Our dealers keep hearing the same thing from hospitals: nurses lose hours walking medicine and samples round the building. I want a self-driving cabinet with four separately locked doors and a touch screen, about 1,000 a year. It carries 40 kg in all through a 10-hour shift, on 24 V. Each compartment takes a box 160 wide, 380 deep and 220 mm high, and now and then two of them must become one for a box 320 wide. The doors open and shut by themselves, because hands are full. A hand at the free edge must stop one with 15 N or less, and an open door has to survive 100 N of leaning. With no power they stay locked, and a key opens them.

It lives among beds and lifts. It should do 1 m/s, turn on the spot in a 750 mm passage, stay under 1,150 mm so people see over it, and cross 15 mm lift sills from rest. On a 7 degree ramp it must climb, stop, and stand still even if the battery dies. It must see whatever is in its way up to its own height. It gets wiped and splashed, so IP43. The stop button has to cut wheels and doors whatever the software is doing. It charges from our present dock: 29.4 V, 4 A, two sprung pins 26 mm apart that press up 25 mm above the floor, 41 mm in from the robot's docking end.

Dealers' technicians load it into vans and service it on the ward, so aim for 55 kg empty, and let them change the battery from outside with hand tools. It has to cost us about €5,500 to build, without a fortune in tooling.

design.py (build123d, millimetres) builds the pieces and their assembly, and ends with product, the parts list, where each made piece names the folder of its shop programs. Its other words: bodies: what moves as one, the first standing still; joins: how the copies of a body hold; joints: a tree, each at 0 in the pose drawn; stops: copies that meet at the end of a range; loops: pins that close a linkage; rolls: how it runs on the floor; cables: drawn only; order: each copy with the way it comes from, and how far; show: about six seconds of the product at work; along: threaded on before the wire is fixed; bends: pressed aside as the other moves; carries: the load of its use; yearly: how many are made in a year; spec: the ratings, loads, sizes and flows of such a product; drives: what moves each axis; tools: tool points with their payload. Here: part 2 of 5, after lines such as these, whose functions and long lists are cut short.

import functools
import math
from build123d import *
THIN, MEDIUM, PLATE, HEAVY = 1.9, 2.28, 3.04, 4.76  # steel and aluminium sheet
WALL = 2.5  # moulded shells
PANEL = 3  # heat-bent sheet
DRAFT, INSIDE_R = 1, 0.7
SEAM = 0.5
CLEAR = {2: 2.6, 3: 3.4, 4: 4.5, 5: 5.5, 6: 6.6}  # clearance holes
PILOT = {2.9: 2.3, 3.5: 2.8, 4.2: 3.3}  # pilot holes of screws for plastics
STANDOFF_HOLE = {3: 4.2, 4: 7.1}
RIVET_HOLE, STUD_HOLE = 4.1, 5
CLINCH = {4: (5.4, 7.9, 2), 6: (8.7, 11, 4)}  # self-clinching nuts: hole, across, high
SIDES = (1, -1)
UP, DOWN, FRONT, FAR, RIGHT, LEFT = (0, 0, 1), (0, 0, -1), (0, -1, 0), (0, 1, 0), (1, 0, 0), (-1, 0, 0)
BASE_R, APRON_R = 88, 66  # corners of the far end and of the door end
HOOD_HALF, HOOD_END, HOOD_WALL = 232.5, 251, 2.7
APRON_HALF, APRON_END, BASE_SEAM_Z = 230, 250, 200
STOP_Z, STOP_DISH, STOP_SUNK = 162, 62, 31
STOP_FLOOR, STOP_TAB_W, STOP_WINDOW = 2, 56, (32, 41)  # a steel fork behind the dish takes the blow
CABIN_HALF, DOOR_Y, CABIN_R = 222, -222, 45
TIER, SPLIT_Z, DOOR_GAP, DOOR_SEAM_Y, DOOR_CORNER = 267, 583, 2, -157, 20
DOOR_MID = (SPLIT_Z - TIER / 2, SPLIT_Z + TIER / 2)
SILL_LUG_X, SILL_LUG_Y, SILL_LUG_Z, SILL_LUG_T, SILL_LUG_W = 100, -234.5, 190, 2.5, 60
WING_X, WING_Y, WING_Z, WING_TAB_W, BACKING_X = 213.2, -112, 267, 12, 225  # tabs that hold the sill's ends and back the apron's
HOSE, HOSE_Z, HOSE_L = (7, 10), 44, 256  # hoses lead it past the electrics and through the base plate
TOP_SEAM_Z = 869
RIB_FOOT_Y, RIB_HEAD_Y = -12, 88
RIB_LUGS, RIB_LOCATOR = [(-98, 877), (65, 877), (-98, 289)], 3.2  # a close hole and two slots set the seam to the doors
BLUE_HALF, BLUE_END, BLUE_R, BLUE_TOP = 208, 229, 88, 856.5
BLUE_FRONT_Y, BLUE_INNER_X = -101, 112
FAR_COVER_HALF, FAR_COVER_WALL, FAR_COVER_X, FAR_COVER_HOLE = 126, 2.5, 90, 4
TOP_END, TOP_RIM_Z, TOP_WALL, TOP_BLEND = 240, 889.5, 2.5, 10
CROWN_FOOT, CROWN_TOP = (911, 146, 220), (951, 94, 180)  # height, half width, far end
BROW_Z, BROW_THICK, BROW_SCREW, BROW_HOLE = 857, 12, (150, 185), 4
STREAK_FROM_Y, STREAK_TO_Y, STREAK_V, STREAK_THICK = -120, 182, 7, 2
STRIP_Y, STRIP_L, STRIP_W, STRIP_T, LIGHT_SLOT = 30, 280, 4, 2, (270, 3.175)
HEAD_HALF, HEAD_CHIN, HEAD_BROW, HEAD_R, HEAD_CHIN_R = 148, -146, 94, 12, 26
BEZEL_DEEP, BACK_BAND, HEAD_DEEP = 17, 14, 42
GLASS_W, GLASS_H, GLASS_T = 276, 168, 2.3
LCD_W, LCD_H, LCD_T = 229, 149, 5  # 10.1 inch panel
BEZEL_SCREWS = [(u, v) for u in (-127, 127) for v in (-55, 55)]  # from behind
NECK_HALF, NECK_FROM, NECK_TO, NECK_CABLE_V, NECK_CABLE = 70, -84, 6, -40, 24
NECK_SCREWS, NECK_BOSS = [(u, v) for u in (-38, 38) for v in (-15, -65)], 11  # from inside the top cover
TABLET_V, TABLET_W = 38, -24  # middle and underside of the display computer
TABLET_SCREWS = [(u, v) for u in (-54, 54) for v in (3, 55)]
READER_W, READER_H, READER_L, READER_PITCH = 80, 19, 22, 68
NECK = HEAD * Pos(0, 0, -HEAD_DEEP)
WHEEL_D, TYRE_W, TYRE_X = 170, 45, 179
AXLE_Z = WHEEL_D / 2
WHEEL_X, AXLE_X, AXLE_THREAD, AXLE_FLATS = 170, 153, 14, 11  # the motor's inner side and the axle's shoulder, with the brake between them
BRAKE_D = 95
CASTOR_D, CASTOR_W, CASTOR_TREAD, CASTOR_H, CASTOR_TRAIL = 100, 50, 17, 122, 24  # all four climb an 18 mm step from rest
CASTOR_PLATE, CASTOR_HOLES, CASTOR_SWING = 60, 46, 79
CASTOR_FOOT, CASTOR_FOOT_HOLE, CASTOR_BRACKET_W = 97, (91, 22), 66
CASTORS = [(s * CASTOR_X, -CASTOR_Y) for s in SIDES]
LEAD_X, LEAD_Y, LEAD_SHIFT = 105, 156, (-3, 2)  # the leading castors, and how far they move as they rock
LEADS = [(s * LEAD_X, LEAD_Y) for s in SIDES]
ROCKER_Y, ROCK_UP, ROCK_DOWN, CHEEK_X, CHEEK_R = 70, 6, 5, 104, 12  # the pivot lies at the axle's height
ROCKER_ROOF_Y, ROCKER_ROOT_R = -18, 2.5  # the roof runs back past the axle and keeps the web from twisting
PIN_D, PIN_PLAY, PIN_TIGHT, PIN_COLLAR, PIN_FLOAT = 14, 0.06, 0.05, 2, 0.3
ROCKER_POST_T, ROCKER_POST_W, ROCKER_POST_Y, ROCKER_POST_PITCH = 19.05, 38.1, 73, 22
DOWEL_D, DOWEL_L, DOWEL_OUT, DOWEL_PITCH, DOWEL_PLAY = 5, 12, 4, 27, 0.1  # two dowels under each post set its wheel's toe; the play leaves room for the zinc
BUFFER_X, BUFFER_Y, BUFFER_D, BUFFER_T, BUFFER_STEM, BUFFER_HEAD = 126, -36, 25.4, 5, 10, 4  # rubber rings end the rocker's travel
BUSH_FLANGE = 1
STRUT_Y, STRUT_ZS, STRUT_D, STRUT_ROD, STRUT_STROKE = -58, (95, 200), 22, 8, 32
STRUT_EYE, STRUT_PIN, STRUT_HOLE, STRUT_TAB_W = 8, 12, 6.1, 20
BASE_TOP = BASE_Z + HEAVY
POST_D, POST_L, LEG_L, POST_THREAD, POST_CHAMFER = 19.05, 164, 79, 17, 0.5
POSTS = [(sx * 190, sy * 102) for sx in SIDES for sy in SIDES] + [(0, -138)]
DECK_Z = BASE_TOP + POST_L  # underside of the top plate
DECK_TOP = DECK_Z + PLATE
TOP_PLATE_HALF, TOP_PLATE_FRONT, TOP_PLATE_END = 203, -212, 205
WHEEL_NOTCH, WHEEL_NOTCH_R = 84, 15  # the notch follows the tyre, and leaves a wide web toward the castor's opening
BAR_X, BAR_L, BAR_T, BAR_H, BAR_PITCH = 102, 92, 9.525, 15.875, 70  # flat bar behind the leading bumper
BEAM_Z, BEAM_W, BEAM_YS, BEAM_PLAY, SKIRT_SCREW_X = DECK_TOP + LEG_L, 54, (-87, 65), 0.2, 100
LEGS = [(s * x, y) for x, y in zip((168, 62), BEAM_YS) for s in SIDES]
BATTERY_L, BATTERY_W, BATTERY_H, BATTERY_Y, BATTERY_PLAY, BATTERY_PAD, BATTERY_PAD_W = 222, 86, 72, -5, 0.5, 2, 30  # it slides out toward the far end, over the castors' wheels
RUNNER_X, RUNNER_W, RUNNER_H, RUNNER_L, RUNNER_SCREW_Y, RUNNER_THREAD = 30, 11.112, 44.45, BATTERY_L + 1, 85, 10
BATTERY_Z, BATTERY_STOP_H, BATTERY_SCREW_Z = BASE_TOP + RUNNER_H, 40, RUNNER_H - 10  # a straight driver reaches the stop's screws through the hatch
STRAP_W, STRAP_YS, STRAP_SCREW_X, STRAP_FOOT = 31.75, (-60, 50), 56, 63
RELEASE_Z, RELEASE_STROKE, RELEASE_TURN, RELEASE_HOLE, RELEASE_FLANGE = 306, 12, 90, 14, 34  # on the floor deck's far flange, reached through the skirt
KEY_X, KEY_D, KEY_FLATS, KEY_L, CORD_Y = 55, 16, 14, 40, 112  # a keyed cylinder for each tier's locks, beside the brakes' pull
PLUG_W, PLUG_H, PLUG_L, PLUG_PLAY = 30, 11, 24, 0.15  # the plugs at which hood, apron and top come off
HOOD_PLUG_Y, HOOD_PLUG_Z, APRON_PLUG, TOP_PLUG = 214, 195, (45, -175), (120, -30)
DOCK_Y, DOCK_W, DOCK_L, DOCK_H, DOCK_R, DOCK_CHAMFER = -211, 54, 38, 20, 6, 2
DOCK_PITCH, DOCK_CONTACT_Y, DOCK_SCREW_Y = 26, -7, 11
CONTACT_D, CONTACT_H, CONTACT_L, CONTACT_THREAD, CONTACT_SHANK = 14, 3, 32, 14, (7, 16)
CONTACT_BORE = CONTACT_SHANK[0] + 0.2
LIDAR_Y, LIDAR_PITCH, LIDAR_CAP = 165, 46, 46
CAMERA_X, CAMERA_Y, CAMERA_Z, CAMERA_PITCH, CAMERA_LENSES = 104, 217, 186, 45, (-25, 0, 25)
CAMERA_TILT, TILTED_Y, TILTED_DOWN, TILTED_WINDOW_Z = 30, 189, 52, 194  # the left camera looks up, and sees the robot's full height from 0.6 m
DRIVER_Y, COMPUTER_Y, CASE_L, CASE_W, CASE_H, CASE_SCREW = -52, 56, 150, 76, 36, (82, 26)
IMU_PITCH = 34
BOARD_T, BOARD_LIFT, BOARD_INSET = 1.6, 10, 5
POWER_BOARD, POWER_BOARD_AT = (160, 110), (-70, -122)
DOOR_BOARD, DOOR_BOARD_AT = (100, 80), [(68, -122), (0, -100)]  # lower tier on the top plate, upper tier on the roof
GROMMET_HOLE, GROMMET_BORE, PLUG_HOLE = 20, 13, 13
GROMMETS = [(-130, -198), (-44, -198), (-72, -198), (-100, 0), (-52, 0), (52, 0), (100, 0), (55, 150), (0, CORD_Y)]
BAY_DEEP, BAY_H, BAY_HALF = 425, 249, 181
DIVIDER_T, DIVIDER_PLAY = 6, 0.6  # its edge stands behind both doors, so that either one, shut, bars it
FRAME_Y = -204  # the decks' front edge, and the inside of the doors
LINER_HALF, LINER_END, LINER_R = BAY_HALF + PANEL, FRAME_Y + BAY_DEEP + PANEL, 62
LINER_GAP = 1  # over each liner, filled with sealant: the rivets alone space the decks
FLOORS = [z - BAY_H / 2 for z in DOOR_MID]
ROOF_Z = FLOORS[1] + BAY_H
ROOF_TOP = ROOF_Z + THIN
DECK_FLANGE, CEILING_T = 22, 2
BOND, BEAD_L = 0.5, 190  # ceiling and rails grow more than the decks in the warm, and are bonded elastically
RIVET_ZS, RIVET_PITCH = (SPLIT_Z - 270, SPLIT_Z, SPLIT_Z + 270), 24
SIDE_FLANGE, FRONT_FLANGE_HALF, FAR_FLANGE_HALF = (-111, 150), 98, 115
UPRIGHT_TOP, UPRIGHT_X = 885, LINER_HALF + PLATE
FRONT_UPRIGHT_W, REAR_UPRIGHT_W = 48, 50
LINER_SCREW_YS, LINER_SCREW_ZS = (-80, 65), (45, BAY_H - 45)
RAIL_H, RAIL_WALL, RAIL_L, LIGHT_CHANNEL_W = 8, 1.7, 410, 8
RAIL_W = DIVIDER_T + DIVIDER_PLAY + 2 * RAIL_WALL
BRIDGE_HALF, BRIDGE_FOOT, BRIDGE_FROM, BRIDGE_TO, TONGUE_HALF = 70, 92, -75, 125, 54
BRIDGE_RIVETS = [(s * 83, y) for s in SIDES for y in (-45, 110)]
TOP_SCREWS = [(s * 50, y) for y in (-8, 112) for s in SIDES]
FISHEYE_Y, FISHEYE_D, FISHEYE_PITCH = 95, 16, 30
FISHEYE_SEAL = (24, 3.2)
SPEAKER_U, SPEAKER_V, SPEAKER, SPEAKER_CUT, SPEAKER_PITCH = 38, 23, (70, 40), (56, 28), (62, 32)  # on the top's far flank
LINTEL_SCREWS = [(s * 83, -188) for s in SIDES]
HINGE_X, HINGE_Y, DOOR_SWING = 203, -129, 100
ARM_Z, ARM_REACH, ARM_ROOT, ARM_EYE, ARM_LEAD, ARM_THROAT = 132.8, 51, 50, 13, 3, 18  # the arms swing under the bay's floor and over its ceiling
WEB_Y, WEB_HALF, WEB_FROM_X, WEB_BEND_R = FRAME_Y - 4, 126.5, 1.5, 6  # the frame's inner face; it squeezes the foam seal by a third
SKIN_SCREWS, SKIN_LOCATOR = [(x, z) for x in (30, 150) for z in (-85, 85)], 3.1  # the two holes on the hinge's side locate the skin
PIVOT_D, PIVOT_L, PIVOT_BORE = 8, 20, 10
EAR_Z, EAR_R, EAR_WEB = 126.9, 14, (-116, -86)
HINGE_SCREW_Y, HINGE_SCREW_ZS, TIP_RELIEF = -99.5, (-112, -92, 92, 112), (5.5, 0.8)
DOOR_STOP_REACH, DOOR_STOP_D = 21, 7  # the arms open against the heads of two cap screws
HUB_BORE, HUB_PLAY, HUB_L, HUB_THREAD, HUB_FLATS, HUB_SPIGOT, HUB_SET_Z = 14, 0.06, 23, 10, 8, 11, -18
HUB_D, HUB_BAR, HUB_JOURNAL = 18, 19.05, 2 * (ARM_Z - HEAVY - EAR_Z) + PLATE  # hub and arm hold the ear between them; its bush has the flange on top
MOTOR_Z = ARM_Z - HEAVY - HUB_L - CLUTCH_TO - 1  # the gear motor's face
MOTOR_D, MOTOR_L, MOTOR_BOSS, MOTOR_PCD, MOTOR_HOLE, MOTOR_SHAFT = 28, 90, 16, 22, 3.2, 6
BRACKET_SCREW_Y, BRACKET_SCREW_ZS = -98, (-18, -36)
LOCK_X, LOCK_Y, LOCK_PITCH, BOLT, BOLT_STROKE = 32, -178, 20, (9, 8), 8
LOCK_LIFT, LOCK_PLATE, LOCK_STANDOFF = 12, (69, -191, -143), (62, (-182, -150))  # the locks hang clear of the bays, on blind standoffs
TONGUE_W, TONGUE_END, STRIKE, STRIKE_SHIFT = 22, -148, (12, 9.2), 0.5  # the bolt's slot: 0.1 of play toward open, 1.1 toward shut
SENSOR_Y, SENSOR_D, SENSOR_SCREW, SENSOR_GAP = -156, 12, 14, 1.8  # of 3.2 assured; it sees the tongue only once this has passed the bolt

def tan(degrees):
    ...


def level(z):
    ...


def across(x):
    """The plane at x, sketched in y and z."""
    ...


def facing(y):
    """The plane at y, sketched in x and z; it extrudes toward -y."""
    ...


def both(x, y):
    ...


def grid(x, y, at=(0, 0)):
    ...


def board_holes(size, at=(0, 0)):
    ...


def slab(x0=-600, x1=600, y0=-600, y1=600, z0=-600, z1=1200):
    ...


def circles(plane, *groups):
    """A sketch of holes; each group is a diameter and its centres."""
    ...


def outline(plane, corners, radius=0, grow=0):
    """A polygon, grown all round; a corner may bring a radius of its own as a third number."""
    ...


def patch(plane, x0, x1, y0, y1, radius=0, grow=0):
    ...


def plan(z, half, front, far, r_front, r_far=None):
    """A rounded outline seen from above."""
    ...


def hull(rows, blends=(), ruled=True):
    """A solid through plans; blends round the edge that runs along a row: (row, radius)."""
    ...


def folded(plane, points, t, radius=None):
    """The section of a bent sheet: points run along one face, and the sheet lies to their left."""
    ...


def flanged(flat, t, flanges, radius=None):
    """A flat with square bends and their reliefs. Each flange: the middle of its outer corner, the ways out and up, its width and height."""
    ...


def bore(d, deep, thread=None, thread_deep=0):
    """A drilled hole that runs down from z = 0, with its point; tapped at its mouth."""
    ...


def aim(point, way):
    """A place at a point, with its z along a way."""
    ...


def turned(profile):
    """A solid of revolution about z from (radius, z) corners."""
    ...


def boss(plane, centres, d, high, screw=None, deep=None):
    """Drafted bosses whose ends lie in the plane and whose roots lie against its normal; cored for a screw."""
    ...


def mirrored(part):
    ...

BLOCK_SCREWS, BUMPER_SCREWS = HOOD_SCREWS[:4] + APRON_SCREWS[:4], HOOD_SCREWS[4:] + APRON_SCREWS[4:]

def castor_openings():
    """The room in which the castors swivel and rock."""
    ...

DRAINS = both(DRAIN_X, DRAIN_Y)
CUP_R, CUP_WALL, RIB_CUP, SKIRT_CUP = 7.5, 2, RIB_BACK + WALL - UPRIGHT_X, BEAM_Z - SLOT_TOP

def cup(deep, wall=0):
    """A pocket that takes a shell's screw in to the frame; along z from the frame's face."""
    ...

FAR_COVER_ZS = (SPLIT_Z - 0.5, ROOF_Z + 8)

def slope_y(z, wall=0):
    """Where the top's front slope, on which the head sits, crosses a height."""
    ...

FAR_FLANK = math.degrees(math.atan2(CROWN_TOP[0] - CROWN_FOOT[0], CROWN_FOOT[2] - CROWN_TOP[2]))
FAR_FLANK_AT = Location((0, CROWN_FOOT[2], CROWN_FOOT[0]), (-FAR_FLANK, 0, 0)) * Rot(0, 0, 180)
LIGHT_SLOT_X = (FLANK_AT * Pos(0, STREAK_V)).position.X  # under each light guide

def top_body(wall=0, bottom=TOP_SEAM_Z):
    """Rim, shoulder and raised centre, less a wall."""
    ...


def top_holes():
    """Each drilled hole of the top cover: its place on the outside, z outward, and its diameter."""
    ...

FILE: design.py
def make_top_cover():
    with BuildPart() as cover:
        add(top_body(0, TOP_SEAM_Z + SEAM / 2))
        add(top_body(TOP_WALL, TOP_SEAM_Z - 1), mode=Mode.SUBTRACT)
        for place, d in top_holes():
            with Locations(place):
                Cylinder(d / 2, 3 * TOP_WALL, mode=Mode.SUBTRACT)
        with BuildSketch(level(TOP_RIM_Z)):
            with Locations(*both(LIGHT_SLOT_X, STRIP_Y)):
                SlotOverall(*LIGHT_SLOT, rotation=90)
        extrude(amount=CROWN_TOP[0] - TOP_RIM_Z, mode=Mode.SUBTRACT)
    return cover.part


def make_light_guide():
    """The blue streak on each flank of the raised centre."""
    with BuildPart() as guide:
        extrude(outline(Plane.XY, [(STREAK_FROM_Y, 4.5, 1), (STREAK_TO_Y, 2, 4), (STREAK_TO_Y - 6, 22, 6), (STREAK_TO_Y - 30, 22, 8), (STREAK_TO_Y - 44, 13, 20), (STREAK_FROM_Y, 9.5, 1)]), STREAK_THICK)
    return guide.part


def make_brow():
    """The blue light guide under the top's far overhang."""
    start, x, y = RIB_HEAD_Y + 1.5, *BROW_SCREW
    half = [(CABIN_HALF - 1, start, 2), (CABIN_HALF - 1, TOP_END - 1, CABIN_R - 1)]
    inner = [(120, LINER_END + 1, 3), (120, y - 14, 6), (LINER_HALF + 2, y - 14, 3), (LINER_HALF + 2, start + 12, 2), (BLUE_HALF - 4, start + 12, 2), (BLUE_HALF - 4, start, 2)]
    flip = lambda corners: [(-c[0], *c[1:]) for c in corners[::-1]]
    with BuildPart() as brow:
        extrude(outline(level(BROW_Z), half + flip(half) + flip(inner) + inner), BROW_THICK)
        extrude(circles(level(BROW_Z), (BROW_HOLE, both(x, y))), BROW_THICK, mode=Mode.SUBTRACT)
    return brow.part


# ---------------------------------------------------------------- head
def head_row(w, inset):
    return (w, HEAD_HALF - inset, HEAD_CHIN + inset, HEAD_BROW - inset, HEAD_CHIN_R - inset, HEAD_R - inset)


def bezel_body(wall=0, past=0):
    with BuildPart() as body:
        add(hull([head_row(w, wall + (w + BEZEL_DEEP) * tan(2)) for w in (-BEZEL_DEEP - past, -wall)], [(1, 7 - wall)]))
        extrude(patch(level(-GLASS_T - wall), -GLASS_W / 2, GLASS_W / 2, -GLASS_H / 2, GLASS_H / 2, 4, 0.4 + 0.8 * wall), 9, mode=Mode.SUBTRACT)  # the glass lies flush
    return body.part


READER_V, READER_TOP = HEAD_CHIN + READER_L / 2, -BEZEL_DEEP - 0.2


def make_head_bezel():
    down = lambda w: Plane((0, 0, w), (1, 0, 0), (0, 0, -1))
    with BuildPart() as bezel:
        add(bezel_body())
        add(bezel_body(WALL, 1), mode=Mode.SUBTRACT)
        extrude(patch(Plane.XY, -LCD_W / 2, LCD_W / 2, -LCD_H / 2, LCD_H / 2, 1, 1), -BEZEL_DEEP, mode=Mode.SUBTRACT)
        add(boss(down(-BEZEL_DEEP), BEZEL_SCREWS, 6, BEZEL_DEEP - GLASS_T - 1.5, 2.9, BEZEL_DEEP - GLASS_T - WALL))
        add(boss(down(READER_TOP), both(READER_PITCH / 2, -READER_V), 6, -READER_TOP - 1.5, 2.9, -READER_TOP - WALL - 1))
    return bezel.part


def back_body(wall=0, past=0):
    rim = head_row(-BEZEL_DEEP + past, wall - past * tan(3))
    return hull([(wall - HEAD_DEEP, NECK_HALF, NECK_FROM, NECK_TO, 12), head_row(-BEZEL_DEEP - BACK_BAND + 0.9 * wall, wall + BACK_BAND * tan(3)), rim], [(1, 7 - wall)])


def reader_notch():
    with BuildPart() as notch:
        loft([patch(level(w), -READER_W / 2, READER_W / 2, HEAD_CHIN - 9, HEAD_CHIN + READER_L, 1, 0.4 + (w + HEAD_DEEP) * tan(DRAFT)) for w in (-HEAD_DEEP, 0)], ruled=True)
    return notch.part


def back_cups(wall=0):
    """They take the bezel's screws in from behind."""
    return [aim((u, v, -BEZEL_DEEP), DOWN) * cup(HEAD_DEEP - BEZEL_DEEP, wall) for u, v in BEZEL_SCREWS]


def make_head_back():
    with BuildPart() as back:
        add(back_body())
        add(back_body(WALL, 1), mode=Mode.SUBTRACT)
        posts = boss(level(TABLET_W), TABLET_SCREWS, 6, HEAD_DEEP, 2.9, 9) + boss(level(NECK_BOSS - HEAD_DEEP), NECK_SCREWS, 7.5, NECK_BOSS)
        add([post & back_body(WALL / 2, BEZEL_DEEP) for post in posts + back_cups()])
        add(back_cups(CUP_WALL), mode=Mode.SUBTRACT)
        extrude(circles(level(-BEZEL_DEEP), (CLEAR[3], BEZEL_SCREWS)), -CUP_WALL, mode=Mode.SUBTRACT)
        extrude(circles(level(-HEAD_DEEP), (PILOT[3.5], NECK_SCREWS), (NECK_CABLE, [(0, NECK_CABLE_V)])), NECK_BOSS, mode=Mode.SUBTRACT)
        add(reader_notch(), mode=Mode.SUBTRACT)
    return back.part


def make_touch_panel():
    with BuildPart() as panel:
        extrude(patch(Plane.XY, -GLASS_W / 2, GLASS_W / 2, -GLASS_H / 2, GLASS_H / 2, 4), -GLASS_T)  # cover glass with its foam tape
        extrude(patch(level(-GLASS_T), -LCD_W / 2, LCD_W / 2, -LCD_H / 2, LCD_H / 2), -LCD_T)
        add(slab(-15, 15, 20, 26, -GLASS_T - LCD_T - 2, -GLASS_T - LCD_T))  # socket
    return panel.part


def make_code_reader():
    """The dark bar under the chin; its window looks along -y."""
    with BuildPart() as reader:
        extrude(patch(facing(READER_L / 2), -READER_W / 2, READER_W / 2, -READER_H, 0, 3), READER_L)
        extrude(patch(facing(-READER_L / 2), -22, 22, 4 - READER_H, -4, 3), -0.6, mode=Mode.SUBTRACT)
        extrude(circles(Plane.XY, (CLEAR[3], both(READER_PITCH / 2, 0))), -READER_H, mode=Mode.SUBTRACT)
        extrude(circles(level(-3), (6.4, both(READER_PITCH / 2, 0))), -READER_H, mode=Mode.SUBTRACT)
    return reader.part


# ---------------------------------------------------------------- chassis
CASTOR_FEET = [p for at in CASTORS for p in grid(*CASTOR_FOOT_HOLE, at)]
ROCKER_POST_X = AXLE_X + BUSH_FLANGE + PIN_COLLAR + ROCKER_POST_T / 2
ROCKER_POSTS, BUFFERS = both(ROCKER_POST_X, ROCKER_POST_Y), both(BUFFER_X, BUFFER_Y)
ROCKER_POST_SCREWS, DOWELS = (grid(ROCKER_POST_X, pitch / 2, (0, ROCKER_POST_Y)) for pitch in (ROCKER_POST_PITCH, DOWEL_PITCH))
PLATE_END = HOOD_END - 3.5
BARS = both(BAR_X, PLATE_END - BAR_T / 2)
BAR_SCREWS = [(x + s * BAR_PITCH / 2, y) for x, y in BARS for s in SIDES]
RUNNER_SCREWS, STRAP_SCREWS = grid(RUNNER_X, RUNNER_SCREW_Y, (0, BATTERY_Y)), [p for y in STRAP_YS for p in both(STRAP_SCREW_X, y)]
DOCK_SCREWS, DOCK_CONTACTS = both(DOCK_PITCH / 2, DOCK_SCREW_Y), both(DOCK_PITCH / 2, DOCK_CONTACT_Y)
CASE_SCREWS = grid(*CASE_SCREW, (0, DRIVER_Y)) + grid(*CASE_SCREW, (0, COMPUTER_Y))
LIDAR_SCREWS, IMU_SCREWS = grid(LIDAR_PITCH / 2, LIDAR_PITCH / 2, (0, LIDAR_Y)), both(IMU_PITCH / 2, 0)
CAMERA_SCREWS = both(CAMERA_PITCH / 2, 0)
CAMERAS = [Plane((CAMERA_X, CAMERA_Y, CAMERA_Z), LEFT, FAR).location, Location((-CAMERA_X, TILTED_Y, DECK_TOP), (CAMERA_TILT, 0, 0)) * Plane((0, 0, -TILTED_DOWN), LEFT, FAR).location]
DECK_STANDOFFS = board_holes(POWER_BOARD, POWER_BOARD_AT) + board_holes(DOOR_BOARD, DOOR_BOARD_AT[0])
SILL_TAB_Y = SILL_LUG_Y + 8  # inner face of the tabs, an 8 mm standoff behind the sill's lugs
STOP_TAB_Y = STOP_SUNK + STOP_FLOOR + 0.3 - APRON_END


def make_base_plate():
    near, far = (APRON_HALF - PANEL - SEAM, PANEL + SEAM - APRON_END, APRON_R - PANEL), (HOOD_HALF - 3.5, PLATE_END, BASE_R - 3)
    wheel, brake = WHEEL_NOTCH, BRAKE_D / 2 - 4
    notch = [(TYRE_X - 3, wheel, WHEEL_NOTCH_R), (TYRE_X - 3, brake, 4), (AXLE_X - 3, brake, 6)]
    right = [near, (near[0], -wheel, 3), *[(x, -y, r) for x, y, r in notch], *notch[::-1], (far[0], wheel, 3), far]
    top = level(BASE_TOP)
    with BuildPart() as plate:
        extrude(outline(top, right + [(-x, y, r) for x, y, r in right[::-1]]), -HEAVY)
        extrude(castor_openings(), BASE_TOP, mode=Mode.SUBTRACT)
        extrude(patch(top, -23, 23, DOCK_Y + DOCK_CONTACT_Y - 8, DOCK_Y + DOCK_CONTACT_Y + 8, 5), -HEAVY, mode=Mode.SUBTRACT)  # for the contacts' nuts
        extrude(circles(top, (CLEAR[6], POSTS + ROCKER_POSTS + BUFFERS), (DOWEL_D + DOWEL_PLAY, DOWELS), (CLEAR[5], RUNNER_SCREWS), (4, CASTOR_FEET + STRAP_SCREWS + BUMPER_SCREWS + BAR_SCREWS),
                        (HOSE[1] + 0.5, DRAINS), (CLEAR[4] + 0.3, BLOCK_SCREWS + [(x, y + DOCK_Y) for x, y in DOCK_SCREWS])), -HEAVY, mode=Mode.SUBTRACT)
    return plate.part


def make_bumper_bar():
    """Stands on the base plate's rim before a leading castor, and backs the hood behind the bumper and its switch."""
    with BuildPart() as bar:
        add(block(BAR_L, BAR_T, 0, BAR_H))
        extrude(circles(Plane.XY, (CLEAR[4], both(BAR_PITCH / 2, 0))), BAR_H, mode=Mode.SUBTRACT)
    return bar.part


def make_top_plate():
    tab_y, camera_w, fork, strut_tab = SILL_TAB_Y - PLATE, 64, STOP_Z - STOP_WINDOW[1] / 2 - 6, DECK_TOP - STRUT_ZS[1] + 9
    with BuildPart() as flat:
        extrude(patch(level(DECK_Z), -TOP_PLATE_HALF, TOP_PLATE_HALF, TOP_PLATE_FRONT, TOP_PLATE_END, 50), PLATE)
        for s in SIDES:
            extrude(patch(level(DECK_Z), s * SILL_LUG_X - 12, s * SILL_LUG_X + 12, tab_y + 2 * PLATE, TOP_PLATE_FRONT), PLATE)
            extrude(patch(level(DECK_Z), s * TOP_PLATE_HALF, s * (WING_X + WING_TAB_W / 2), WING_Y + 3 * PLATE, WING_Y + 39), PLATE)
        extrude(patch(level(DECK_Z), CAMERA_X - camera_w / 2, CAMERA_X + camera_w / 2, TOP_PLATE_END, CAMERA_Y - 2 * PLATE), PLATE)
        extrude(patch(level(DECK_Z), -CAMERA_X - camera_w / 2, camera_w / 2 - CAMERA_X, TILTED_Y - PLATE, CAMERA_Y, grow=1.25 * PLATE), PLATE, mode=Mode.SUBTRACT)
        tip = (CAMERAS[1] * Pos(0, -9)).position
        extrude(folded(across(-CAMERA_X), [(tip.Y, tip.Z), (TILTED_Y, DECK_TOP), (TILTED_Y - 3 * PLATE, DECK_TOP)], PLATE), camera_w / 2, both=True)
        for y in (DRIVER_Y, COMPUTER_Y):  # warm air from the driver and the computer rises through these
            extrude(patch(level(DECK_Z), -46, 46, y - (8 if y < 0 else 28), y + 28, 10), PLATE, mode=Mode.SUBTRACT)
        for s in SIDES:  # the struts' tabs are cut from these
            extrude(patch(level(DECK_Z), s * AXLE_X, s * (AXLE_X + strut_tab), STRUT_Y - STRUT_TAB_W / 2, STRUT_Y + STRUT_TAB_W / 2, grow=1.25 * PLATE), PLATE, mode=Mode.SUBTRACT)
    tabs = [((s * SILL_LUG_X, tab_y, DECK_TOP), FRONT, DOWN, 24, DECK_TOP - SILL_LUG_Z + 12) for s in SIDES]
    tabs += [((CAMERA_X, CAMERA_Y, DECK_TOP), FAR, DOWN, camera_w, DECK_TOP - CAMERA_Z + 9), ((0, HOOD_PLUG_Y, DECK_TOP), FAR, DOWN, PLUG_W + 16, DECK_TOP - HOOD_PLUG_Z + 12)]
    tabs += [((s * AXLE_X, STRUT_Y, DECK_TOP), (s, 0, 0), DOWN, STRUT_TAB_W, strut_tab) for s in SIDES]
    tabs += [((s * WING_X, WING_Y, DECK_Z), FRONT, UP, WING_TAB_W, WING_Z - DECK_Z + 7) for s in SIDES]
    tabs += [((s * BACKING_X, WING_Y + 30, DECK_TOP), (s, 0, 0), DOWN, 18, 35) for s in SIDES]
    tabs += [((0, STOP_TAB_Y, DECK_TOP), FRONT, DOWN, STOP_TAB_W, DECK_TOP - fork)]
    with BuildPart() as plate:
        add(flanged(flat.part, PLATE, tabs))
        extrude(circles(level(DECK_Z), (CLEAR[6], POSTS + ROCKER_POST_SCREWS + LEGS), (3, CASE_SCREWS + IMU_SCREWS), (CLEAR[3], LIDAR_SCREWS),
                        (STANDOFF_HOLE[3], DECK_STANDOFFS), (GROMMET_HOLE, GROMMETS)), PLATE, mode=Mode.SUBTRACT)
        extrude(circles(facing(SILL_TAB_Y), (STANDOFF_HOLE[4], both(SILL_LUG_X, SILL_LUG_Z))), PLATE, mode=Mode.SUBTRACT)
        for camera in CAMERAS:
            extrude(circles(Plane(camera), (CLEAR[3], CAMERA_SCREWS)), -PLATE, mode=Mode.SUBTRACT)
        extrude(circles(across(0), (STRUT_HOLE, [(STRUT_Y, STRUT_ZS[1])])), AXLE_X, both=True, mode=Mode.SUBTRACT)
        extrude(circles(facing(WING_Y), (CLEAR[5], both(WING_X, WING_Z))), -PLATE, mode=Mode.SUBTRACT)
        extrude(patch(facing(HOOD_PLUG_Y), -PLUG_W / 2, PLUG_W / 2, HOOD_PLUG_Z - PLUG_H / 2, HOOD_PLUG_Z + PLUG_H / 2, 1, PLUG_PLAY), PLATE, mode=Mode.SUBTRACT)
        extrude(patch(facing(STOP_TAB_Y), -STOP_WINDOW[0] / 2, STOP_WINDOW[0] / 2, fork - 3, STOP_Z + STOP_WINDOW[1] / 2, 2), -PLATE, mode=Mode.SUBTRACT)  # open below for the wired contacts
    return plate.part


def tapped_bar(profile):
    """A turned bar with an M6 hole in each end."""
    hole = bore(5, POST_THREAD + 3, 6, POST_THREAD)
    with BuildPart() as bar:
        add(turned(profile))
        add([Pos(0, 0, profile[-1][1]) * hole, Rot(180, 0, 0) * hole], mode=Mode.SUBTRACT)
    return bar.part


def post_profile(length):
    r, c = POST_D / 2, POST_CHAMFER
    return [(0, 0), (r - c, 0), (r, c), (r, length - c), (r - c, length), (0, length)]


def make_chassis_post():
    return tapped_bar(post_profile(POST_L))


def make_cabin_leg():
    return tapped_bar(post_profile(LEG_L))


def make_castor_bracket():
    """A hat over the castor's opening; z = 0 lies on the base plate."""
    high, leg = CASTOR_H - BASE_TOP, CASTOR_SWING
    with BuildPart() as bracket:
        extrude(folded(facing(0), [(-CASTOR_FOOT, 0), (-leg, 0), (-leg, high), (leg, high), (leg, 0), (CASTOR_FOOT, 0)], PLATE), CASTOR_BRACKET_W / 2, both=True)
        extrude(circles(Plane.XY, (CLEAR[4] + 0.8, grid(*CASTOR_FOOT_HOLE)), (STUD_HOLE, grid(CASTOR_HOLES / 2, CASTOR_HOLES / 2))), CASTOR_H, mode=Mode.SUBTRACT)
    return bracket.part


def make_battery_runner():
    """The battery slides on two of these, high enough to pass the castors however they stand; z = 0 lies on the base plate."""
    hole = bore(4.2, RUNNER_THREAD + 3, 5, RUNNER_THREAD)
    with BuildPart() as runner:
        extrude(patch(Plane.XY, -RUNNER_W / 2, RUNNER_W / 2, -RUNNER_L / 2, RUNNER_L / 2), RUNNER_H)
        for s in SIDES:
            add([aim((0, s * RUNNER_SCREW_Y, 0), DOWN) * hole, aim((0, s * RUNNER_L / 2, BATTERY_SCREW_Z), (0, s, 0)) * hole], mode=Mode.SUBTRACT)
    return runner.part


def make_battery_stop():
    """Screwed to the runners' ends, about its screws. It lifts off them once they are slack, so they stay in."""
    with BuildPart() as stop:
        extrude(patch(Plane.XY, -RUNNER_X - 9, RUNNER_X + 9, -8, BATTERY_STOP_H - 8, 3), PLATE)
        with BuildSketch():
            with Locations(*both(RUNNER_X, -8)):
                SlotCenterToCenter(16, CLEAR[5], rotation=90)
        extrude(amount=PLATE, mode=Mode.SUBTRACT)
    return stop.part


STRAP_H = RUNNER_H + BATTERY_H + BATTERY_PAD


def make_battery_strap():
    leg = BATTERY_W / 2 + BATTERY_PLAY
    with BuildPart() as strap:
        extrude(folded(facing(0), [(-STRAP_FOOT, 0), (-leg, 0), (-leg, STRAP_H), (leg, STRAP_H), (leg, 0), (STRAP_FOOT, 0)], THIN), STRAP_W / 2, both=True)
        extrude(circles(Plane.XY, (CLEAR[4] + 0.5, both(STRAP_SCREW_X, 0))), THIN, mode=Mode.SUBTRACT)
    return strap.part


def make_dock_block():
    """Insulates the charging contacts; z = 0 lies on the base plate's underside."""
    with BuildPart() as block:
        extrude(patch(Plane.XY, -DOCK_W / 2, DOCK_W / 2, -DOCK_L / 2, DOCK_L / 2, DOCK_R), -DOCK_H)
        chamfer(block.faces().sort_by(Axis.Z)[0].edges(), DOCK_CHAMFER)
        extrude(circles(Plane.XY, (PILOT[4.2], DOCK_SCREWS), (CONTACT_BORE, DOCK_CONTACTS)), -DOCK_H, mode=Mode.SUBTRACT)
        extrude(circles(level(-DOCK_H), (CONTACT_D + 0.5, DOCK_CONTACTS)), CONTACT_H - 1, mode=Mode.SUBTRACT)
    return block.part


CONTACT_GRIP = DOCK_H - CONTACT_H + 1


def make_dock_contact():
    """A brass stud, M5 at its end; z = 0 is the shoulder of its head."""
    r, shank, step = CONTACT_D / 2, CONTACT_SHANK[0] / 2, CONTACT_SHANK[1]
    return turned([(0, -CONTACT_H), (r - 1, -CONTACT_H), (r, 1 - CONTACT_H), (r, 0), (shank, 0), (shank, step), (2.5, step), (2.5, CONTACT_L - 0.5), (2, CONTACT_L), (0, CONTACT_L)])


# ---------------------------------------------------------------- suspension
BUFFER_ARM = ROCKER_Y - BUFFER_Y + BUFFER_D / 2  # the rocker's foot meets the rings at their rear edges
FOOT_Z = AXLE_Z + (BASE_TOP + BUFFER_T - AXLE_Z + BUFFER_ARM * tan(ROCK_UP)) * math.cos(math.radians(ROCK_UP))
UPPER_RING_Z = AXLE_Z + (FOOT_Z + HEAVY - AXLE_Z) / math.cos(math.radians(ROCK_DOWN)) + BUFFER_ARM * tan(ROCK_DOWN)
ROCKER_TOP = CASTOR_H + HEAVY


def double_d(plane, d, flats):
    with BuildSketch(plane) as sketch:
        Circle(d / 2)
        Rectangle(d + 1, flats, mode=Mode.INTERSECT)
    return sketch.sketch

def make_wheel_carrier():
    """The right rocker. Its web holds the hub motor's axle, its roof the leading castor; web and cheek turn on the pivot, the foot works between two rubber rings, and the tail takes the strut."""
    seat, side, bend = CASTOR_PLATE / 2 + 3, 18, 3 * HEAVY
    back, nose, tail, skirt = ROCKER_Y - side, LEAD_Y + seat, BUFFER_Y - side, CASTOR_D + 6
    eye = [(STRUT_Y - 10, STRUT_ZS[0] + 10, 9), (STRUT_Y - 10, STRUT_ZS[0] - 10, 9), (tail, STRUT_ZS[0] - 10)]
    with BuildPart() as roof:
        extrude(outline(level(CASTOR_H), [(CHEEK_X + bend, ROCKER_ROOF_Y, 6), (AXLE_X - bend, ROCKER_ROOF_Y), (AXLE_X - bend, nose), (LEAD_X - seat, nose, 6), (LEAD_X - seat, LEAD_Y - seat, 6),
                                          (CHEEK_X + bend, ROCKER_Y + side + 8)]), HEAVY)
    sides = [((AXLE_X, (ROCKER_ROOF_Y + nose) / 2, ROCKER_TOP), RIGHT, DOWN, nose - ROCKER_ROOF_Y, bend), ((CHEEK_X, ROCKER_Y, ROCKER_TOP), LEFT, DOWN, 2 * side, bend)]
    low = ROCKER_TOP - bend
    roots = [(AXLE_X - HEAVY / 2, y, z) for y, z in ((ROCKER_ROOF_Y, low), (BUFFER_Y + side, FOOT_Z + bend), (BUFFER_Y + side + 1.25 * HEAVY, FOOT_Z + bend))]
    roots += [(CHEEK_X + bend, ROCKER_Y + s * side, CASTOR_H + HEAVY / 2) for s in SIDES]
    with BuildPart() as body:
        add(flanged(roof.part, HEAVY, sides))
        extrude(outline(across(AXLE_X), [(tail, FOOT_Z), (ROCKER_Y + CHEEK_R, FOOT_Z, 8), (LEAD_Y - 42, skirt, 10), (nose, skirt, 5), (nose, low), (ROCKER_ROOF_Y, low), *eye]), -HEAVY)
        extrude(outline(across(CHEEK_X), [(back, low), (ROCKER_Y - CHEEK_R, AXLE_Z), (ROCKER_Y + CHEEK_R, AXLE_Z), (ROCKER_Y + side, low)]), HEAVY)
        extrude(circles(across(CHEEK_X), (2 * CHEEK_R, [(ROCKER_Y, AXLE_Z)])), HEAVY)
    with BuildPart() as carrier:
        add(flanged(body.part, HEAVY, [((AXLE_X, BUFFER_Y, FOOT_Z), DOWN, LEFT, 2 * side, AXLE_X - BUFFER_X + 15)]))
        fillet([carrier.edges().sort_by_distance(root)[0] for root in roots], ROCKER_ROOT_R)
        extrude(double_d(Plane((AXLE_X, 0, AXLE_Z), UP, RIGHT), AXLE_THREAD + 0.2, AXLE_FLATS + 0.2), -HEAVY, mode=Mode.SUBTRACT)
        extrude(circles(across(AXLE_X), (PIN_D + 2, [(ROCKER_Y, AXLE_Z)])), CHEEK_X - AXLE_X, mode=Mode.SUBTRACT)  # H7 for the bushes, reamed in line
        extrude(circles(level(FOOT_Z), (BUFFER_STEM + 7, BUFFERS[:1])), HEAVY, mode=Mode.SUBTRACT)
        extrude(circles(across(AXLE_X), (STRUT_HOLE, [(STRUT_Y, STRUT_ZS[0])])), -HEAVY, mode=Mode.SUBTRACT)
        extrude(circles(level(CASTOR_H), (STUD_HOLE, grid(CASTOR_HOLES / 2, CASTOR_HOLES / 2, LEADS[0]))), HEAVY, mode=Mode.SUBTRACT)
    return carrier.part


def make_left_wheel_carrier():
    return mirrored(make_wheel_carrier())


ROCKER_POST_HOLES = [((0, 0, 0), DOWN)] + [((0, s * ROCKER_POST_PITCH / 2, POST_L), UP) for s in SIDES]
DOWEL_SEATS, DOWEL_DEEP = [(0, s * DOWEL_PITCH / 2, 0) for s in SIDES], DOWEL_L - DOWEL_OUT + 2
PIN_SEAT = (ROCKER_Y - ROCKER_POST_Y, AXLE_Z - BASE_TOP)


def make_rocker_post():
    """Stands between the chassis plates, dowelled to the lower one, and holds the rocker's pin."""
    with BuildPart() as post:
        add(block(ROCKER_POST_T, ROCKER_POST_W, 0, POST_L))
        add([aim(at, way) * bore(5, POST_THREAD + 3, 6, POST_THREAD) for at, way in ROCKER_POST_HOLES], mode=Mode.SUBTRACT)
        add([aim(at, DOWN) * bore(DOWEL_D - 0.3, DOWEL_DEEP + 0.5, DOWEL_D, DOWEL_DEEP) for at in DOWEL_SEATS], mode=Mode.SUBTRACT)  # H7
        extrude(circles(Plane.YZ, (PIN_D, [PIN_SEAT])), ROCKER_POST_T, both=True, mode=Mode.SUBTRACT)  # H7
    return post.part


PIN_JOURNAL, PIN_SPIGOT, PIN_THREAD = AXLE_X - CHEEK_X + 2 * BUSH_FLANGE + PIN_FLOAT, ROCKER_POST_T - 0.55, 13


def make_rocker_pin():
    """z = 0 is the collar's face toward the rocker; the spigot is pressed into the post."""
    r, tight, bar, end = (PIN_D - PIN_PLAY) / 2, (PIN_D + PIN_TIGHT) / 2, POST_D / 2, -PIN_COLLAR - PIN_SPIGOT
    with BuildPart() as pin:
        add(turned([(0, end), (tight - 0.8, end), (tight, end + 0.8), (tight, -PIN_COLLAR), (bar, -PIN_COLLAR), (bar, 0), (r, 0), (r, PIN_JOURNAL - 0.8), (r - 0.8, PIN_JOURNAL), (0, PIN_JOURNAL)]))
        add(Pos(0, 0, PIN_JOURNAL) * bore(5, PIN_THREAD + 3, 6, PIN_THREAD), mode=Mode.SUBTRACT)
    return pin.part


BUFFER_L = round(UPPER_RING_Z + BUFFER_T - BASE_TOP, 1)


def make_rocker_stop():
    """Stands on the base plate, through the rocker's foot, and carries both rubber rings."""
    r, head, top = BUFFER_STEM / 2, BUFFER_D / 2, BUFFER_L + BUFFER_HEAD
    with BuildPart() as stop:
        add(turned([(0, 0), (r - POST_CHAMFER, 0), (r, POST_CHAMFER), (r, BUFFER_L), (head, BUFFER_L), (head, top - POST_CHAMFER), (head - POST_CHAMFER, top), (0, top)]))
        add(Rot(180, 0, 0) * bore(5, POST_THREAD + 3, 6, POST_THREAD), mode=Mode.SUBTRACT)
    return stop.part


def ring(inside, outside, z0, z1):
    return turned([(inside / 2, z0), (outside / 2, z0), (outside / 2, z1), (inside / 2, z1)])


# ---------------------------------------------------------------- cabin frame
RIVET_YS = [y + s * RIVET_PITCH / 2 for y in BEAM_YS for s in SIDES]
LOCKS, SENSORS = both(LOCK_X, LOCK_Y), both(LOCK_X, SENSOR_Y)
LOCK_SCREWS = [(x + s * LOCK_PITCH / 2, y) for x, y in LOCKS for s in SIDES] + both(LOCK_X + SENSOR_SCREW, SENSOR_Y)
LOCK_STANDOFFS = [p for y in LOCK_STANDOFF[1] for p in both(LOCK_STANDOFF[0], y)]
ROOF_STANDOFFS = board_holes(DOOR_BOARD, DOOR_BOARD_AT[1])


def cross_beam(leg_x):
    """An open channel on two legs, riveted between the uprights; z = 0 is its underside. Its rivet holes are drilled through again in place."""
    half, high = LINER_HALF - THIN - BEAM_PLAY, FLOORS[0] - THIN - BEAM_Z
    flanges = [((0, s * BEAM_W / 2, 0), (0, s, 0), UP, 2 * half - 14, high) for s in SIDES] + [((s * half, 0, 0), (s, 0, 0), UP, BEAM_W - 14, high - 2.5) for s in SIDES]
    with BuildPart() as web:
        extrude(patch(Plane.XY, 3 * THIN - half, half - 3 * THIN, 3 * THIN - BEAM_W / 2, BEAM_W / 2 - 3 * THIN), THIN)
    with BuildPart() as beam:
        add(flanged(web.part, THIN, flanges))
        extrude(circles(Plane.XY, (CLEAR[6] + 0.4, [p for x in leg_x for p in both(x, 0)]), (PILOT[3.5], both(SKIRT_SCREW_X, 0))), THIN, mode=Mode.SUBTRACT)
        extrude(circles(across(0), (RIVET_HOLE, both(RIVET_PITCH / 2, RIVET_ZS[0] - BEAM_Z))), LINER_HALF, both=True, mode=Mode.SUBTRACT)
    return beam.part


def make_cross_beam():
    return cross_beam([x for x, y in LEGS if x > 0])


def deck(z, way, high, rivet_z, holes=(), front=False, cover_z=None, far_high=None):
    """A tray whose face toward the bay lies at z; its flanges go the other way, and leave room for the doors' arms."""
    with BuildPart() as flat:
        extrude(plan(0, LINER_HALF, FRAME_Y, LINER_END, 2, LINER_R), way * THIN)
        if holes:
            extrude(circles(Plane.XY, *holes), way * THIN, mode=Mode.SUBTRACT)
    up = (0, 0, way)
    flanges = [((0, FRAME_Y, 0), FRONT, up, 2 * FRONT_FLANGE_HALF, high)] * front + [((0, LINER_END, 0), FAR, up, 2 * FAR_FLANGE_HALF, far_high or high)]
    flanges += [((s * LINER_HALF, sum(SIDE_FLANGE) / 2, 0), (s, 0, 0), up, SIDE_FLANGE[1] - SIDE_FLANGE[0], high) for s in SIDES]
    with BuildPart() as tray:
        add(flanged(flat.part, THIN, flanges))
        extrude(circles(across(0), (RIVET_HOLE, [(y, rivet_z - z) for y in RIVET_YS])), LINER_HALF, both=True, mode=Mode.SUBTRACT)
        if cover_z:
            extrude(circles(facing(LINER_END), (STANDOFF_HOLE[3], both(FAR_COVER_X, cover_z - z))), THIN, mode=Mode.SUBTRACT)
    return tray.part


def make_floor_deck():
    with BuildPart() as tray:
        add(deck(FLOORS[0], -1, DECK_FLANGE, RIVET_ZS[0], [(STANDOFF_HOLE[4], LOCK_STANDOFFS), (PLUG_HOLE, LEGS)], far_high=RELEASE_FLANGE))
        extrude(circles(facing(LINER_END), (CLINCH[6][0], [(0, RELEASE_Z - FLOORS[0])])), THIN, mode=Mode.SUBTRACT)
        for s in SIDES:
            extrude(double_d(Plane((s * KEY_X, LINER_END, RELEASE_Z - FLOORS[0]), UP, FRONT), KEY_D + 0.2, KEY_FLATS + 0.2), THIN, mode=Mode.SUBTRACT)
    return tray.part


def make_middle_deck():
    return deck(FLOORS[1], -1, TIER - BAY_H - CEILING_T - BOND, RIVET_ZS[1], front=True, cover_z=FAR_COVER_ZS[0])


def make_roof_deck():
    holes = [(STANDOFF_HOLE[4], LOCK_STANDOFFS), (RIVET_HOLE, BRIDGE_RIVETS), (STANDOFF_HOLE[3], ROOF_STANDOFFS + LINTEL_SCREWS + both(*BROW_SCREW))]
    return deck(ROOF_Z, 1, DECK_FLANGE, RIVET_ZS[2], holes, cover_z=FAR_COVER_ZS[1])


def make_ceiling():
    with BuildPart() as ceiling:
        extrude(plan(0, LINER_HALF, FRAME_Y, LINER_END, 2, LINER_R), CEILING_T)
    return ceiling.part


def make_ceiling_bead():
    """Adhesive on the edge of a flange of the middle deck; the spacer grains in it set its thickness."""
    return block(BEAD_L, THIN, 0, BOND)


LINER_SCREW_AT = [(y, floor + z) for y in LINER_SCREW_YS for floor in FLOORS for z in LINER_SCREW_ZS]
BRACKET_SCREW_AT = [(BRACKET_SCREW_Y, mid + way * (MOTOR_Z + z)) for mid, way in zip(DOOR_MID, (-1, 1)) for z in BRACKET_SCREW_ZS]
HINGE_SCREW_AT = [(HINGE_SCREW_Y, mid + z) for mid in DOOR_MID for z in HINGE_SCREW_ZS]
UPRIGHT_FRONT = BEAM_YS[0] - FRONT_UPRIGHT_W / 2


def make_front_upright():
    """Right side, about the doors' split; turned over, it is the left one. Its ends are cut back for the cables."""
    back, tab, long, short = UPRIGHT_FRONT + FRONT_UPRIGHT_W, UPRIGHT_FRONT + 26, UPRIGHT_TOP - SPLIT_Z, RIVET_ZS[2] + 9 - SPLIT_Z
    end = [(back - 3 * PLATE, short), (tab, short, 3), (tab, long, 4), (UPRIGHT_FRONT, long, 4)]
    tapped = [(y, s * (z - SPLIT_Z)) for y, z in LINER_SCREW_AT[:2] + RIB_LUGS[:1] for s in SIDES]
    hinges, tips = ([(y, z - SPLIT_Z) for y, z in screws] for screws in (HINGE_SCREW_AT, BRACKET_SCREW_AT))
    with BuildPart() as web:
        extrude(outline(across(LINER_HALF), end + [(c[0], -c[1], *c[2:]) for c in end[::-1]]), PLATE)
    with BuildPart() as upright:
        add(flanged(web.part, PLATE, [((LINER_HALF, back, 0), FAR, RIGHT, 2 * short, 20)]))
        extrude(circles(across(LINER_HALF), (3, tapped), (4, hinges), (CLEAR[4], tips), (RIVET_HOLE, [(y, z - SPLIT_Z) for y in RIVET_YS[:2] for z in RIVET_ZS])), PLATE, mode=Mode.SUBTRACT)
    return upright.part


def make_rear_upright():
    """A channel; x = 0 lies on the decks' flanges."""
    half, leg, foot = REAR_UPRIGHT_W / 2, 15, RIVET_ZS[0] - 10
    with BuildPart() as upright:
        extrude(folded(level(foot), [(leg, half), (0, half), (0, -half), (leg, -half)], PLATE), UPRIGHT_TOP - foot)
        tapped = [(0, z) for y, z in LINER_SCREW_AT[4:] + RIB_LUGS[1:2]]
        extrude(circles(across(0), (3, tapped), (RIVET_HOLE, [p for z in RIVET_ZS for p in both(RIVET_PITCH / 2, z)])), PLATE, mode=Mode.SUBTRACT)
    return upright.part


def make_bay_liner():
    """Stands in a bead of sealant on its floor."""
    with BuildPart() as liner:
        extrude(folded(Plane.XY, [(LINER_HALF, FRAME_Y), (LINER_HALF, LINER_END), (-LINER_HALF, LINER_END), (-LINER_HALF, FRAME_Y)], PANEL, LINER_R - PANEL), BAY_H - LINER_GAP)
        extrude(circles(across(0), (CLEAR[3] + 0.6, [(y, z) for y in LINER_SCREW_YS for z in LINER_SCREW_ZS])), HINGE_X, both=True, mode=Mode.SUBTRACT)
        tips = [aim((s * LINER_HALF, HINGE_SCREW_Y, BAY_H / 2 + z), (s, 0, 0)) for s in SIDES for z in HINGE_SCREW_ZS]
        add([tip * bore(*TIP_RELIEF) for tip in tips], mode=Mode.SUBTRACT)  # room for the tips of the hinge brackets' screws
    return liner.part


RAIL_Y = FRAME_Y + 10


def channel(width, length):
    with BuildPart() as rail:
        extrude(patch(Plane.YZ, -width / 2, width / 2, 0, RAIL_H), length / 2, both=True)
        extrude(patch(Plane.YZ, RAIL_WALL - width / 2, width / 2 - RAIL_WALL, RAIL_WALL, RAIL_H), length / 2, both=True, mode=Mode.SUBTRACT)
    return rail.part


def make_divider_rail():
    return channel(RAIL_W, RAIL_L)


def make_rail_tape():
    return block(RAIL_L, RAIL_W, -BOND, 0)


def make_light_channel():
    """Holds a light strip with its face toward the light guide or the brow."""
    return channel(LIGHT_CHANNEL_W, STRIP_L)


def make_divider():
    high = BAY_H - 2 * (BOND + RAIL_WALL) - 1
    with BuildPart() as divider:
        extrude(patch(across(0), 0, BAY_DEEP, 0, high, 5), DIVIDER_T / 2, both=True)
    return divider.part


BRIDGE_Z = CROWN_TOP[0] - TOP_WALL
TONGUE = NECK * Pos(0, 0, -TOP_WALL - MEDIUM)  # underside of the bridge's tongue
FISHEYE_SCREWS = grid(FISHEYE_PITCH / 2, FISHEYE_PITCH / 2, (0, FISHEYE_Y))
BAFFLE = FAR_FLANK_AT * Pos(0, 0, -TOP_WALL - MEDIUM)  # underside of the leg that holds the speakers
SPEAKERS = both(SPEAKER_U, SPEAKER_V)
SPEAKER_SCREWS = [p for at in SPEAKERS for p in grid(SPEAKER_PITCH[0] / 2, SPEAKER_PITCH[1] / 2, at)]


def make_head_bridge():
    """Stands on the roof and carries the top cover, the head and the speakers."""
    leg, under = BRIDGE_HALF - MEDIUM, BRIDGE_Z - MEDIUM
    tip, tail = (TONGUE * Pos(0, NECK_FROM + 8)).position, (BAFFLE * Pos(0, SPEAKER_V)).position
    wide, high = SPEAKER_U + SPEAKER[0] / 2 + 2, SPEAKER[1] / 2 + 2
    with BuildPart() as bridge:
        extrude(folded(facing(BRIDGE_TO), [(-BRIDGE_FOOT, ROOF_TOP), (-leg, ROOF_TOP), (-leg, under), (leg, under), (leg, ROOF_TOP), (BRIDGE_FOOT, ROOF_TOP)], MEDIUM), BRIDGE_TO - BRIDGE_FROM)
        extrude(folded(across(0), [(tip.Y, tip.Z), (slope_y(under, TOP_WALL + MEDIUM), under), (tail.Y - (under - tail.Z) / tan(FAR_FLANK), under), (tail.Y, tail.Z)], MEDIUM, 6), TONGUE_HALF, both=True)
        extrude(patch(Plane(BAFFLE), -wide, wide, SPEAKER_V - high, SPEAKER_V + high, 4), MEDIUM)
        extrude(patch(across(0), BRIDGE_FROM + 30, BRIDGE_TO - 30, ROOF_TOP + 25, under - 25, 12), BRIDGE_HALF, both=True, mode=Mode.SUBTRACT)  # a hand reaches the door board through these
        extrude(circles(Plane(TONGUE), (11, NECK_SCREWS)), MEDIUM, mode=Mode.SUBTRACT)
        extrude(patch(Plane(TONGUE), -NECK_CABLE / 2, NECK_CABLE / 2, NECK_FROM - NECK_CABLE, NECK_CABLE_V + NECK_CABLE / 2, 10, 1), MEDIUM, mode=Mode.SUBTRACT)  # the head's lead slides in from the front
        extrude(circles(level(under), (CLINCH[4][0], TOP_SCREWS), (2, FISHEYE_SCREWS), (FISHEYE_SEAL[0] + 1, [(0, FISHEYE_Y)])), MEDIUM, mode=Mode.SUBTRACT)
        extrude(circles(level(ROOF_TOP), (RIVET_HOLE, BRIDGE_RIVETS)), MEDIUM, mode=Mode.SUBTRACT)
        extrude(circles(Plane(BAFFLE), (2, SPEAKER_SCREWS)), MEDIUM, mode=Mode.SUBTRACT)
        for u, v in SPEAKERS:
            extrude(patch(Plane(BAFFLE), u - SPEAKER_CUT[0] / 2, u + SPEAKER_CUT[0] / 2, v - SPEAKER_CUT[1] / 2, v + SPEAKER_CUT[1] / 2, 12), MEDIUM, mode=Mode.SUBTRACT)
    return bridge.part


# ---------------------------------------------------------------- door mechanism
def make_right_door_frame():
    """Upper right; turned over, lower left. The gooseneck arms reach round the rib's edge to the hinge, and both bear on it, 400 N together; the tongue takes the lock's bolt."""
    face, inner, root = WEB_Y - HEAVY, HINGE_X - ARM_REACH, WEB_Y + WEB_BEND_R + HEAVY
    arm = [(inner - ARM_ROOT, root), (inner, root), (inner, HINGE_Y - ARM_LEAD, ARM_THROAT), (HINGE_X, HINGE_Y - ARM_LEAD), (HINGE_X, HINGE_Y + ARM_EYE), (inner - 0.6 * ARM_ROOT, HINGE_Y + ARM_EYE, 24)]
    flanges = [((inner - ARM_ROOT / 2, face, s * ARM_Z), (0, 0, s), FAR, ARM_ROOT, root - face) for s in SIDES] + [((LOCK_X, face, ARM_Z), UP, FAR, TONGUE_W, TONGUE_END - face)]
    with BuildPart() as web:
        extrude(patch(facing(WEB_Y), WEB_FROM_X, BAY_HALF, -WEB_HALF, WEB_HALF, 3), HEAVY)
    with BuildPart() as frame:
        add(flanged(web.part, HEAVY, flanges, WEB_BEND_R))
        for s in SIDES:
            extrude(outline(level(s * ARM_Z), arm), -s * HEAVY)
            extrude(circles(level(s * ARM_Z), (2 * ARM_EYE, [(HINGE_X, HINGE_Y)])), -s * HEAVY)
        extrude(patch(level(ARM_Z), LOCK_X - STRIKE[0] / 2, LOCK_X + STRIKE[0] / 2, LOCK_Y - STRIKE_SHIFT - STRIKE[1] / 2, LOCK_Y - STRIKE_SHIFT + STRIKE[1] / 2, 1), -HEAVY, mode=Mode.SUBTRACT)
        extrude(circles(Plane.XY, (PIVOT_BORE, [(HINGE_X, HINGE_Y)])), -ARM_Z, mode=Mode.SUBTRACT)  # H7 for the bush
        extrude(double_d(Plane((HINGE_X, HINGE_Y, 0)), HUB_THREAD + 0.2, HUB_FLATS + 0.2), ARM_Z, mode=Mode.SUBTRACT)
        extrude(circles(facing(WEB_Y), (CLEAR[3] + 0.4, SKIN_SCREWS[:2]), (SKIN_LOCATOR, SKIN_SCREWS[2:])), HEAVY, mode=Mode.SUBTRACT)
    return frame.part


def make_left_door_frame():
    return mirrored(make_right_door_frame())


DOOR_STOP = tuple(Vector(-DOOR_STOP_REACH, -ARM_LEAD - DOOR_STOP_D / 2).rotate(Axis.Z, DOOR_SWING))[:2]  # about the hinge's axis


def make_hinge_bracket_a():
    """Upper right; turned over, lower left; about the hinge's axis. Its two ears hold both of the door's bearings and its open stops."""
    wall, (front, back), (x, y), lug = UPRIGHT_X - HINGE_X, (y - HINGE_Y for y in EAR_WEB), DOOR_STOP, 5
    root, shoulder = wall + 2.2 * PLATE, BLUE_FRONT_Y - HINGE_Y - 2
    ear = [(-EAR_R, -EAR_R / 2, 8), (x - lug - 3, y - lug, lug), (x + lug, y - lug, lug), (x + lug, shoulder - 4, 8), (1, shoulder, 3), (1, back, 3), (root, back), (root, front - 4), (-EAR_R, front - 4, 3)]
    with BuildPart() as bracket:
        extrude(folded(facing(front), [(root, EAR_Z), (wall, EAR_Z), (wall, -EAR_Z), (root, -EAR_Z)], PLATE), front - back)
        for s, bearing in zip(SIDES, (HUB_BORE + 2, PIVOT_D)):
            extrude(outline(level(s * EAR_Z), ear), -s * PLATE)
            extrude(circles(level(s * EAR_Z), (bearing, [(0, 0)]), (4, [DOOR_STOP])), -s * PLATE, mode=Mode.SUBTRACT)  # the bearings' seats are H7
        extrude(circles(across(wall), (CLEAR[4], [(HINGE_SCREW_Y - HINGE_Y, z) for z in HINGE_SCREW_ZS]), (3, [(BRACKET_SCREW_Y - HINGE_Y, MOTOR_Z + z) for z in BRACKET_SCREW_ZS])), PLATE, mode=Mode.SUBTRACT)
    return bracket.part


def make_hinge_bracket_b():
    return mirrored(make_hinge_bracket_a())


def make_lock_plate():
    """Carries a tier's two locks and sensors; z = 0 lies on its standoffs."""
    with BuildPart() as plate:
        extrude(patch(Plane.XY, -LOCK_PLATE[0], *LOCK_PLATE, 5), -THIN)
        extrude(circles(Plane.XY, (CLEAR[4] + 1, LOCK_STANDOFFS), (SENSOR_D + 0.5, SENSORS), (CLEAR[3], LOCK_SCREWS)), -THIN, mode=Mode.SUBTRACT)
        for x, y in LOCKS:
            extrude(patch(Plane.XY, x - BOLT[0] / 2, x + BOLT[0] / 2, y - BOLT[1] / 2, y + BOLT[1] / 2, 0.5, 0.5), -THIN, mode=Mode.SUBTRACT)
    return plate.part


HUB_BORE_DEEP = 11.5


def hub_profile():
    r, journal, m = HUB_D / 2, (HUB_BORE - HUB_PLAY) / 2, HUB_THREAD / 2
    return [(0, -HUB_L), (r - 0.5, -HUB_L), (r, 0.5 - HUB_L), (r, -HUB_JOURNAL), (journal, -HUB_JOURNAL), (journal, -0.4), (journal - 0.4, 0), (m, 0), (m, HUB_SPIGOT - 0.8), (m - 0.8, HUB_SPIGOT), (0, HUB_SPIGOT)]


def make_door_hub():
    """The door's driven pivot: it runs in a bush, carries a lower door's bottom arm, and keys the slip clutch to the arm; z = 0 is its shoulder, and the spigot is M10 with two flats."""
    with BuildPart() as hub:
        add(turned(hub_profile()))
        for s in SIDES:
            extrude(patch(Plane.XY, -HUB_D, HUB_D, s * HUB_FLATS / 2, s * HUB_D), HUB_SPIGOT, mode=Mode.SUBTRACT)
        add(aim((0, 0, -HUB_L), DOWN) * bore(MOTOR_SHAFT, HUB_BORE_DEEP), mode=Mode.SUBTRACT)
        add(turned([(0, -HUB_L), (MOTOR_SHAFT / 2 + 0.5, -HUB_L), (0, MOTOR_SHAFT / 2 + 0.5 - HUB_L)]), mode=Mode.SUBTRACT)  # lead-in
        extrude(circles(across(0), (4, [(0, HUB_SET_Z)])), HUB_D, mode=Mode.SUBTRACT)
    return hub.part


MOTOR_SCREWS = grid(MOTOR_PCD / math.sqrt(8), MOTOR_PCD / math.sqrt(8))


def make_right_motor_bracket():
    """About the hinge's axis; z = 0 lies on the gear motor's face. It takes only torque, and its wide holes let the motor line up with the hub."""
    wall, front, back, rim = UPRIGHT_X + PLATE - HINGE_X, UPRIGHT_FRONT - HINGE_Y, BRACKET_SCREW_Y + 11 - HINGE_Y, MOTOR_D / 2
    root = wall + 3 * PLATE
    with BuildPart() as flat:
        extrude(outline(Plane.XY, [(-rim, -rim, 5), (rim, -rim, 5), (rim, front, 5), (1, front + 4), (1, back, 3), (root, back), (root, rim), (-rim, rim, 6)]), PLATE)
    with BuildPart() as bracket:
        add(flanged(flat.part, PLATE, [((wall, (front + back) / 2, PLATE), LEFT, DOWN, back - front, PLATE + 9 - BRACKET_SCREW_ZS[1])]))
        extrude(circles(Plane.XY, (MOTOR_BOSS + 0.2, [(0, 0)]), (MOTOR_HOLE, MOTOR_SCREWS)), PLATE, mode=Mode.SUBTRACT)
        extrude(circles(across(wall), (CLEAR[3] + 0.6, [(BRACKET_SCREW_Y - HINGE_Y, z) for z in BRACKET_SCREW_ZS])), PLATE, mode=Mode.SUBTRACT)
    return bracket.part


def make_left_motor_bracket():
    return mirrored(make_right_motor_bracket())


# ---------------------------------------------------------------- circuit boards
BOARD_R, BOARD_HOLE = 3, 3.2


def bare_board(size):
    with BuildPart() as board:
        extrude(patch(Plane.XY, -size[0] / 2, size[0] / 2, -size[1] / 2, size[1] / 2, BOARD_R), BOARD_T)
        extrude(circles(Plane.XY, (BOARD_HOLE, board_holes(size))), BOARD_T, mode=Mode.SUBTRACT)
    return board.part


def make_power_board():
    return bare_board(POWER_BOARD)
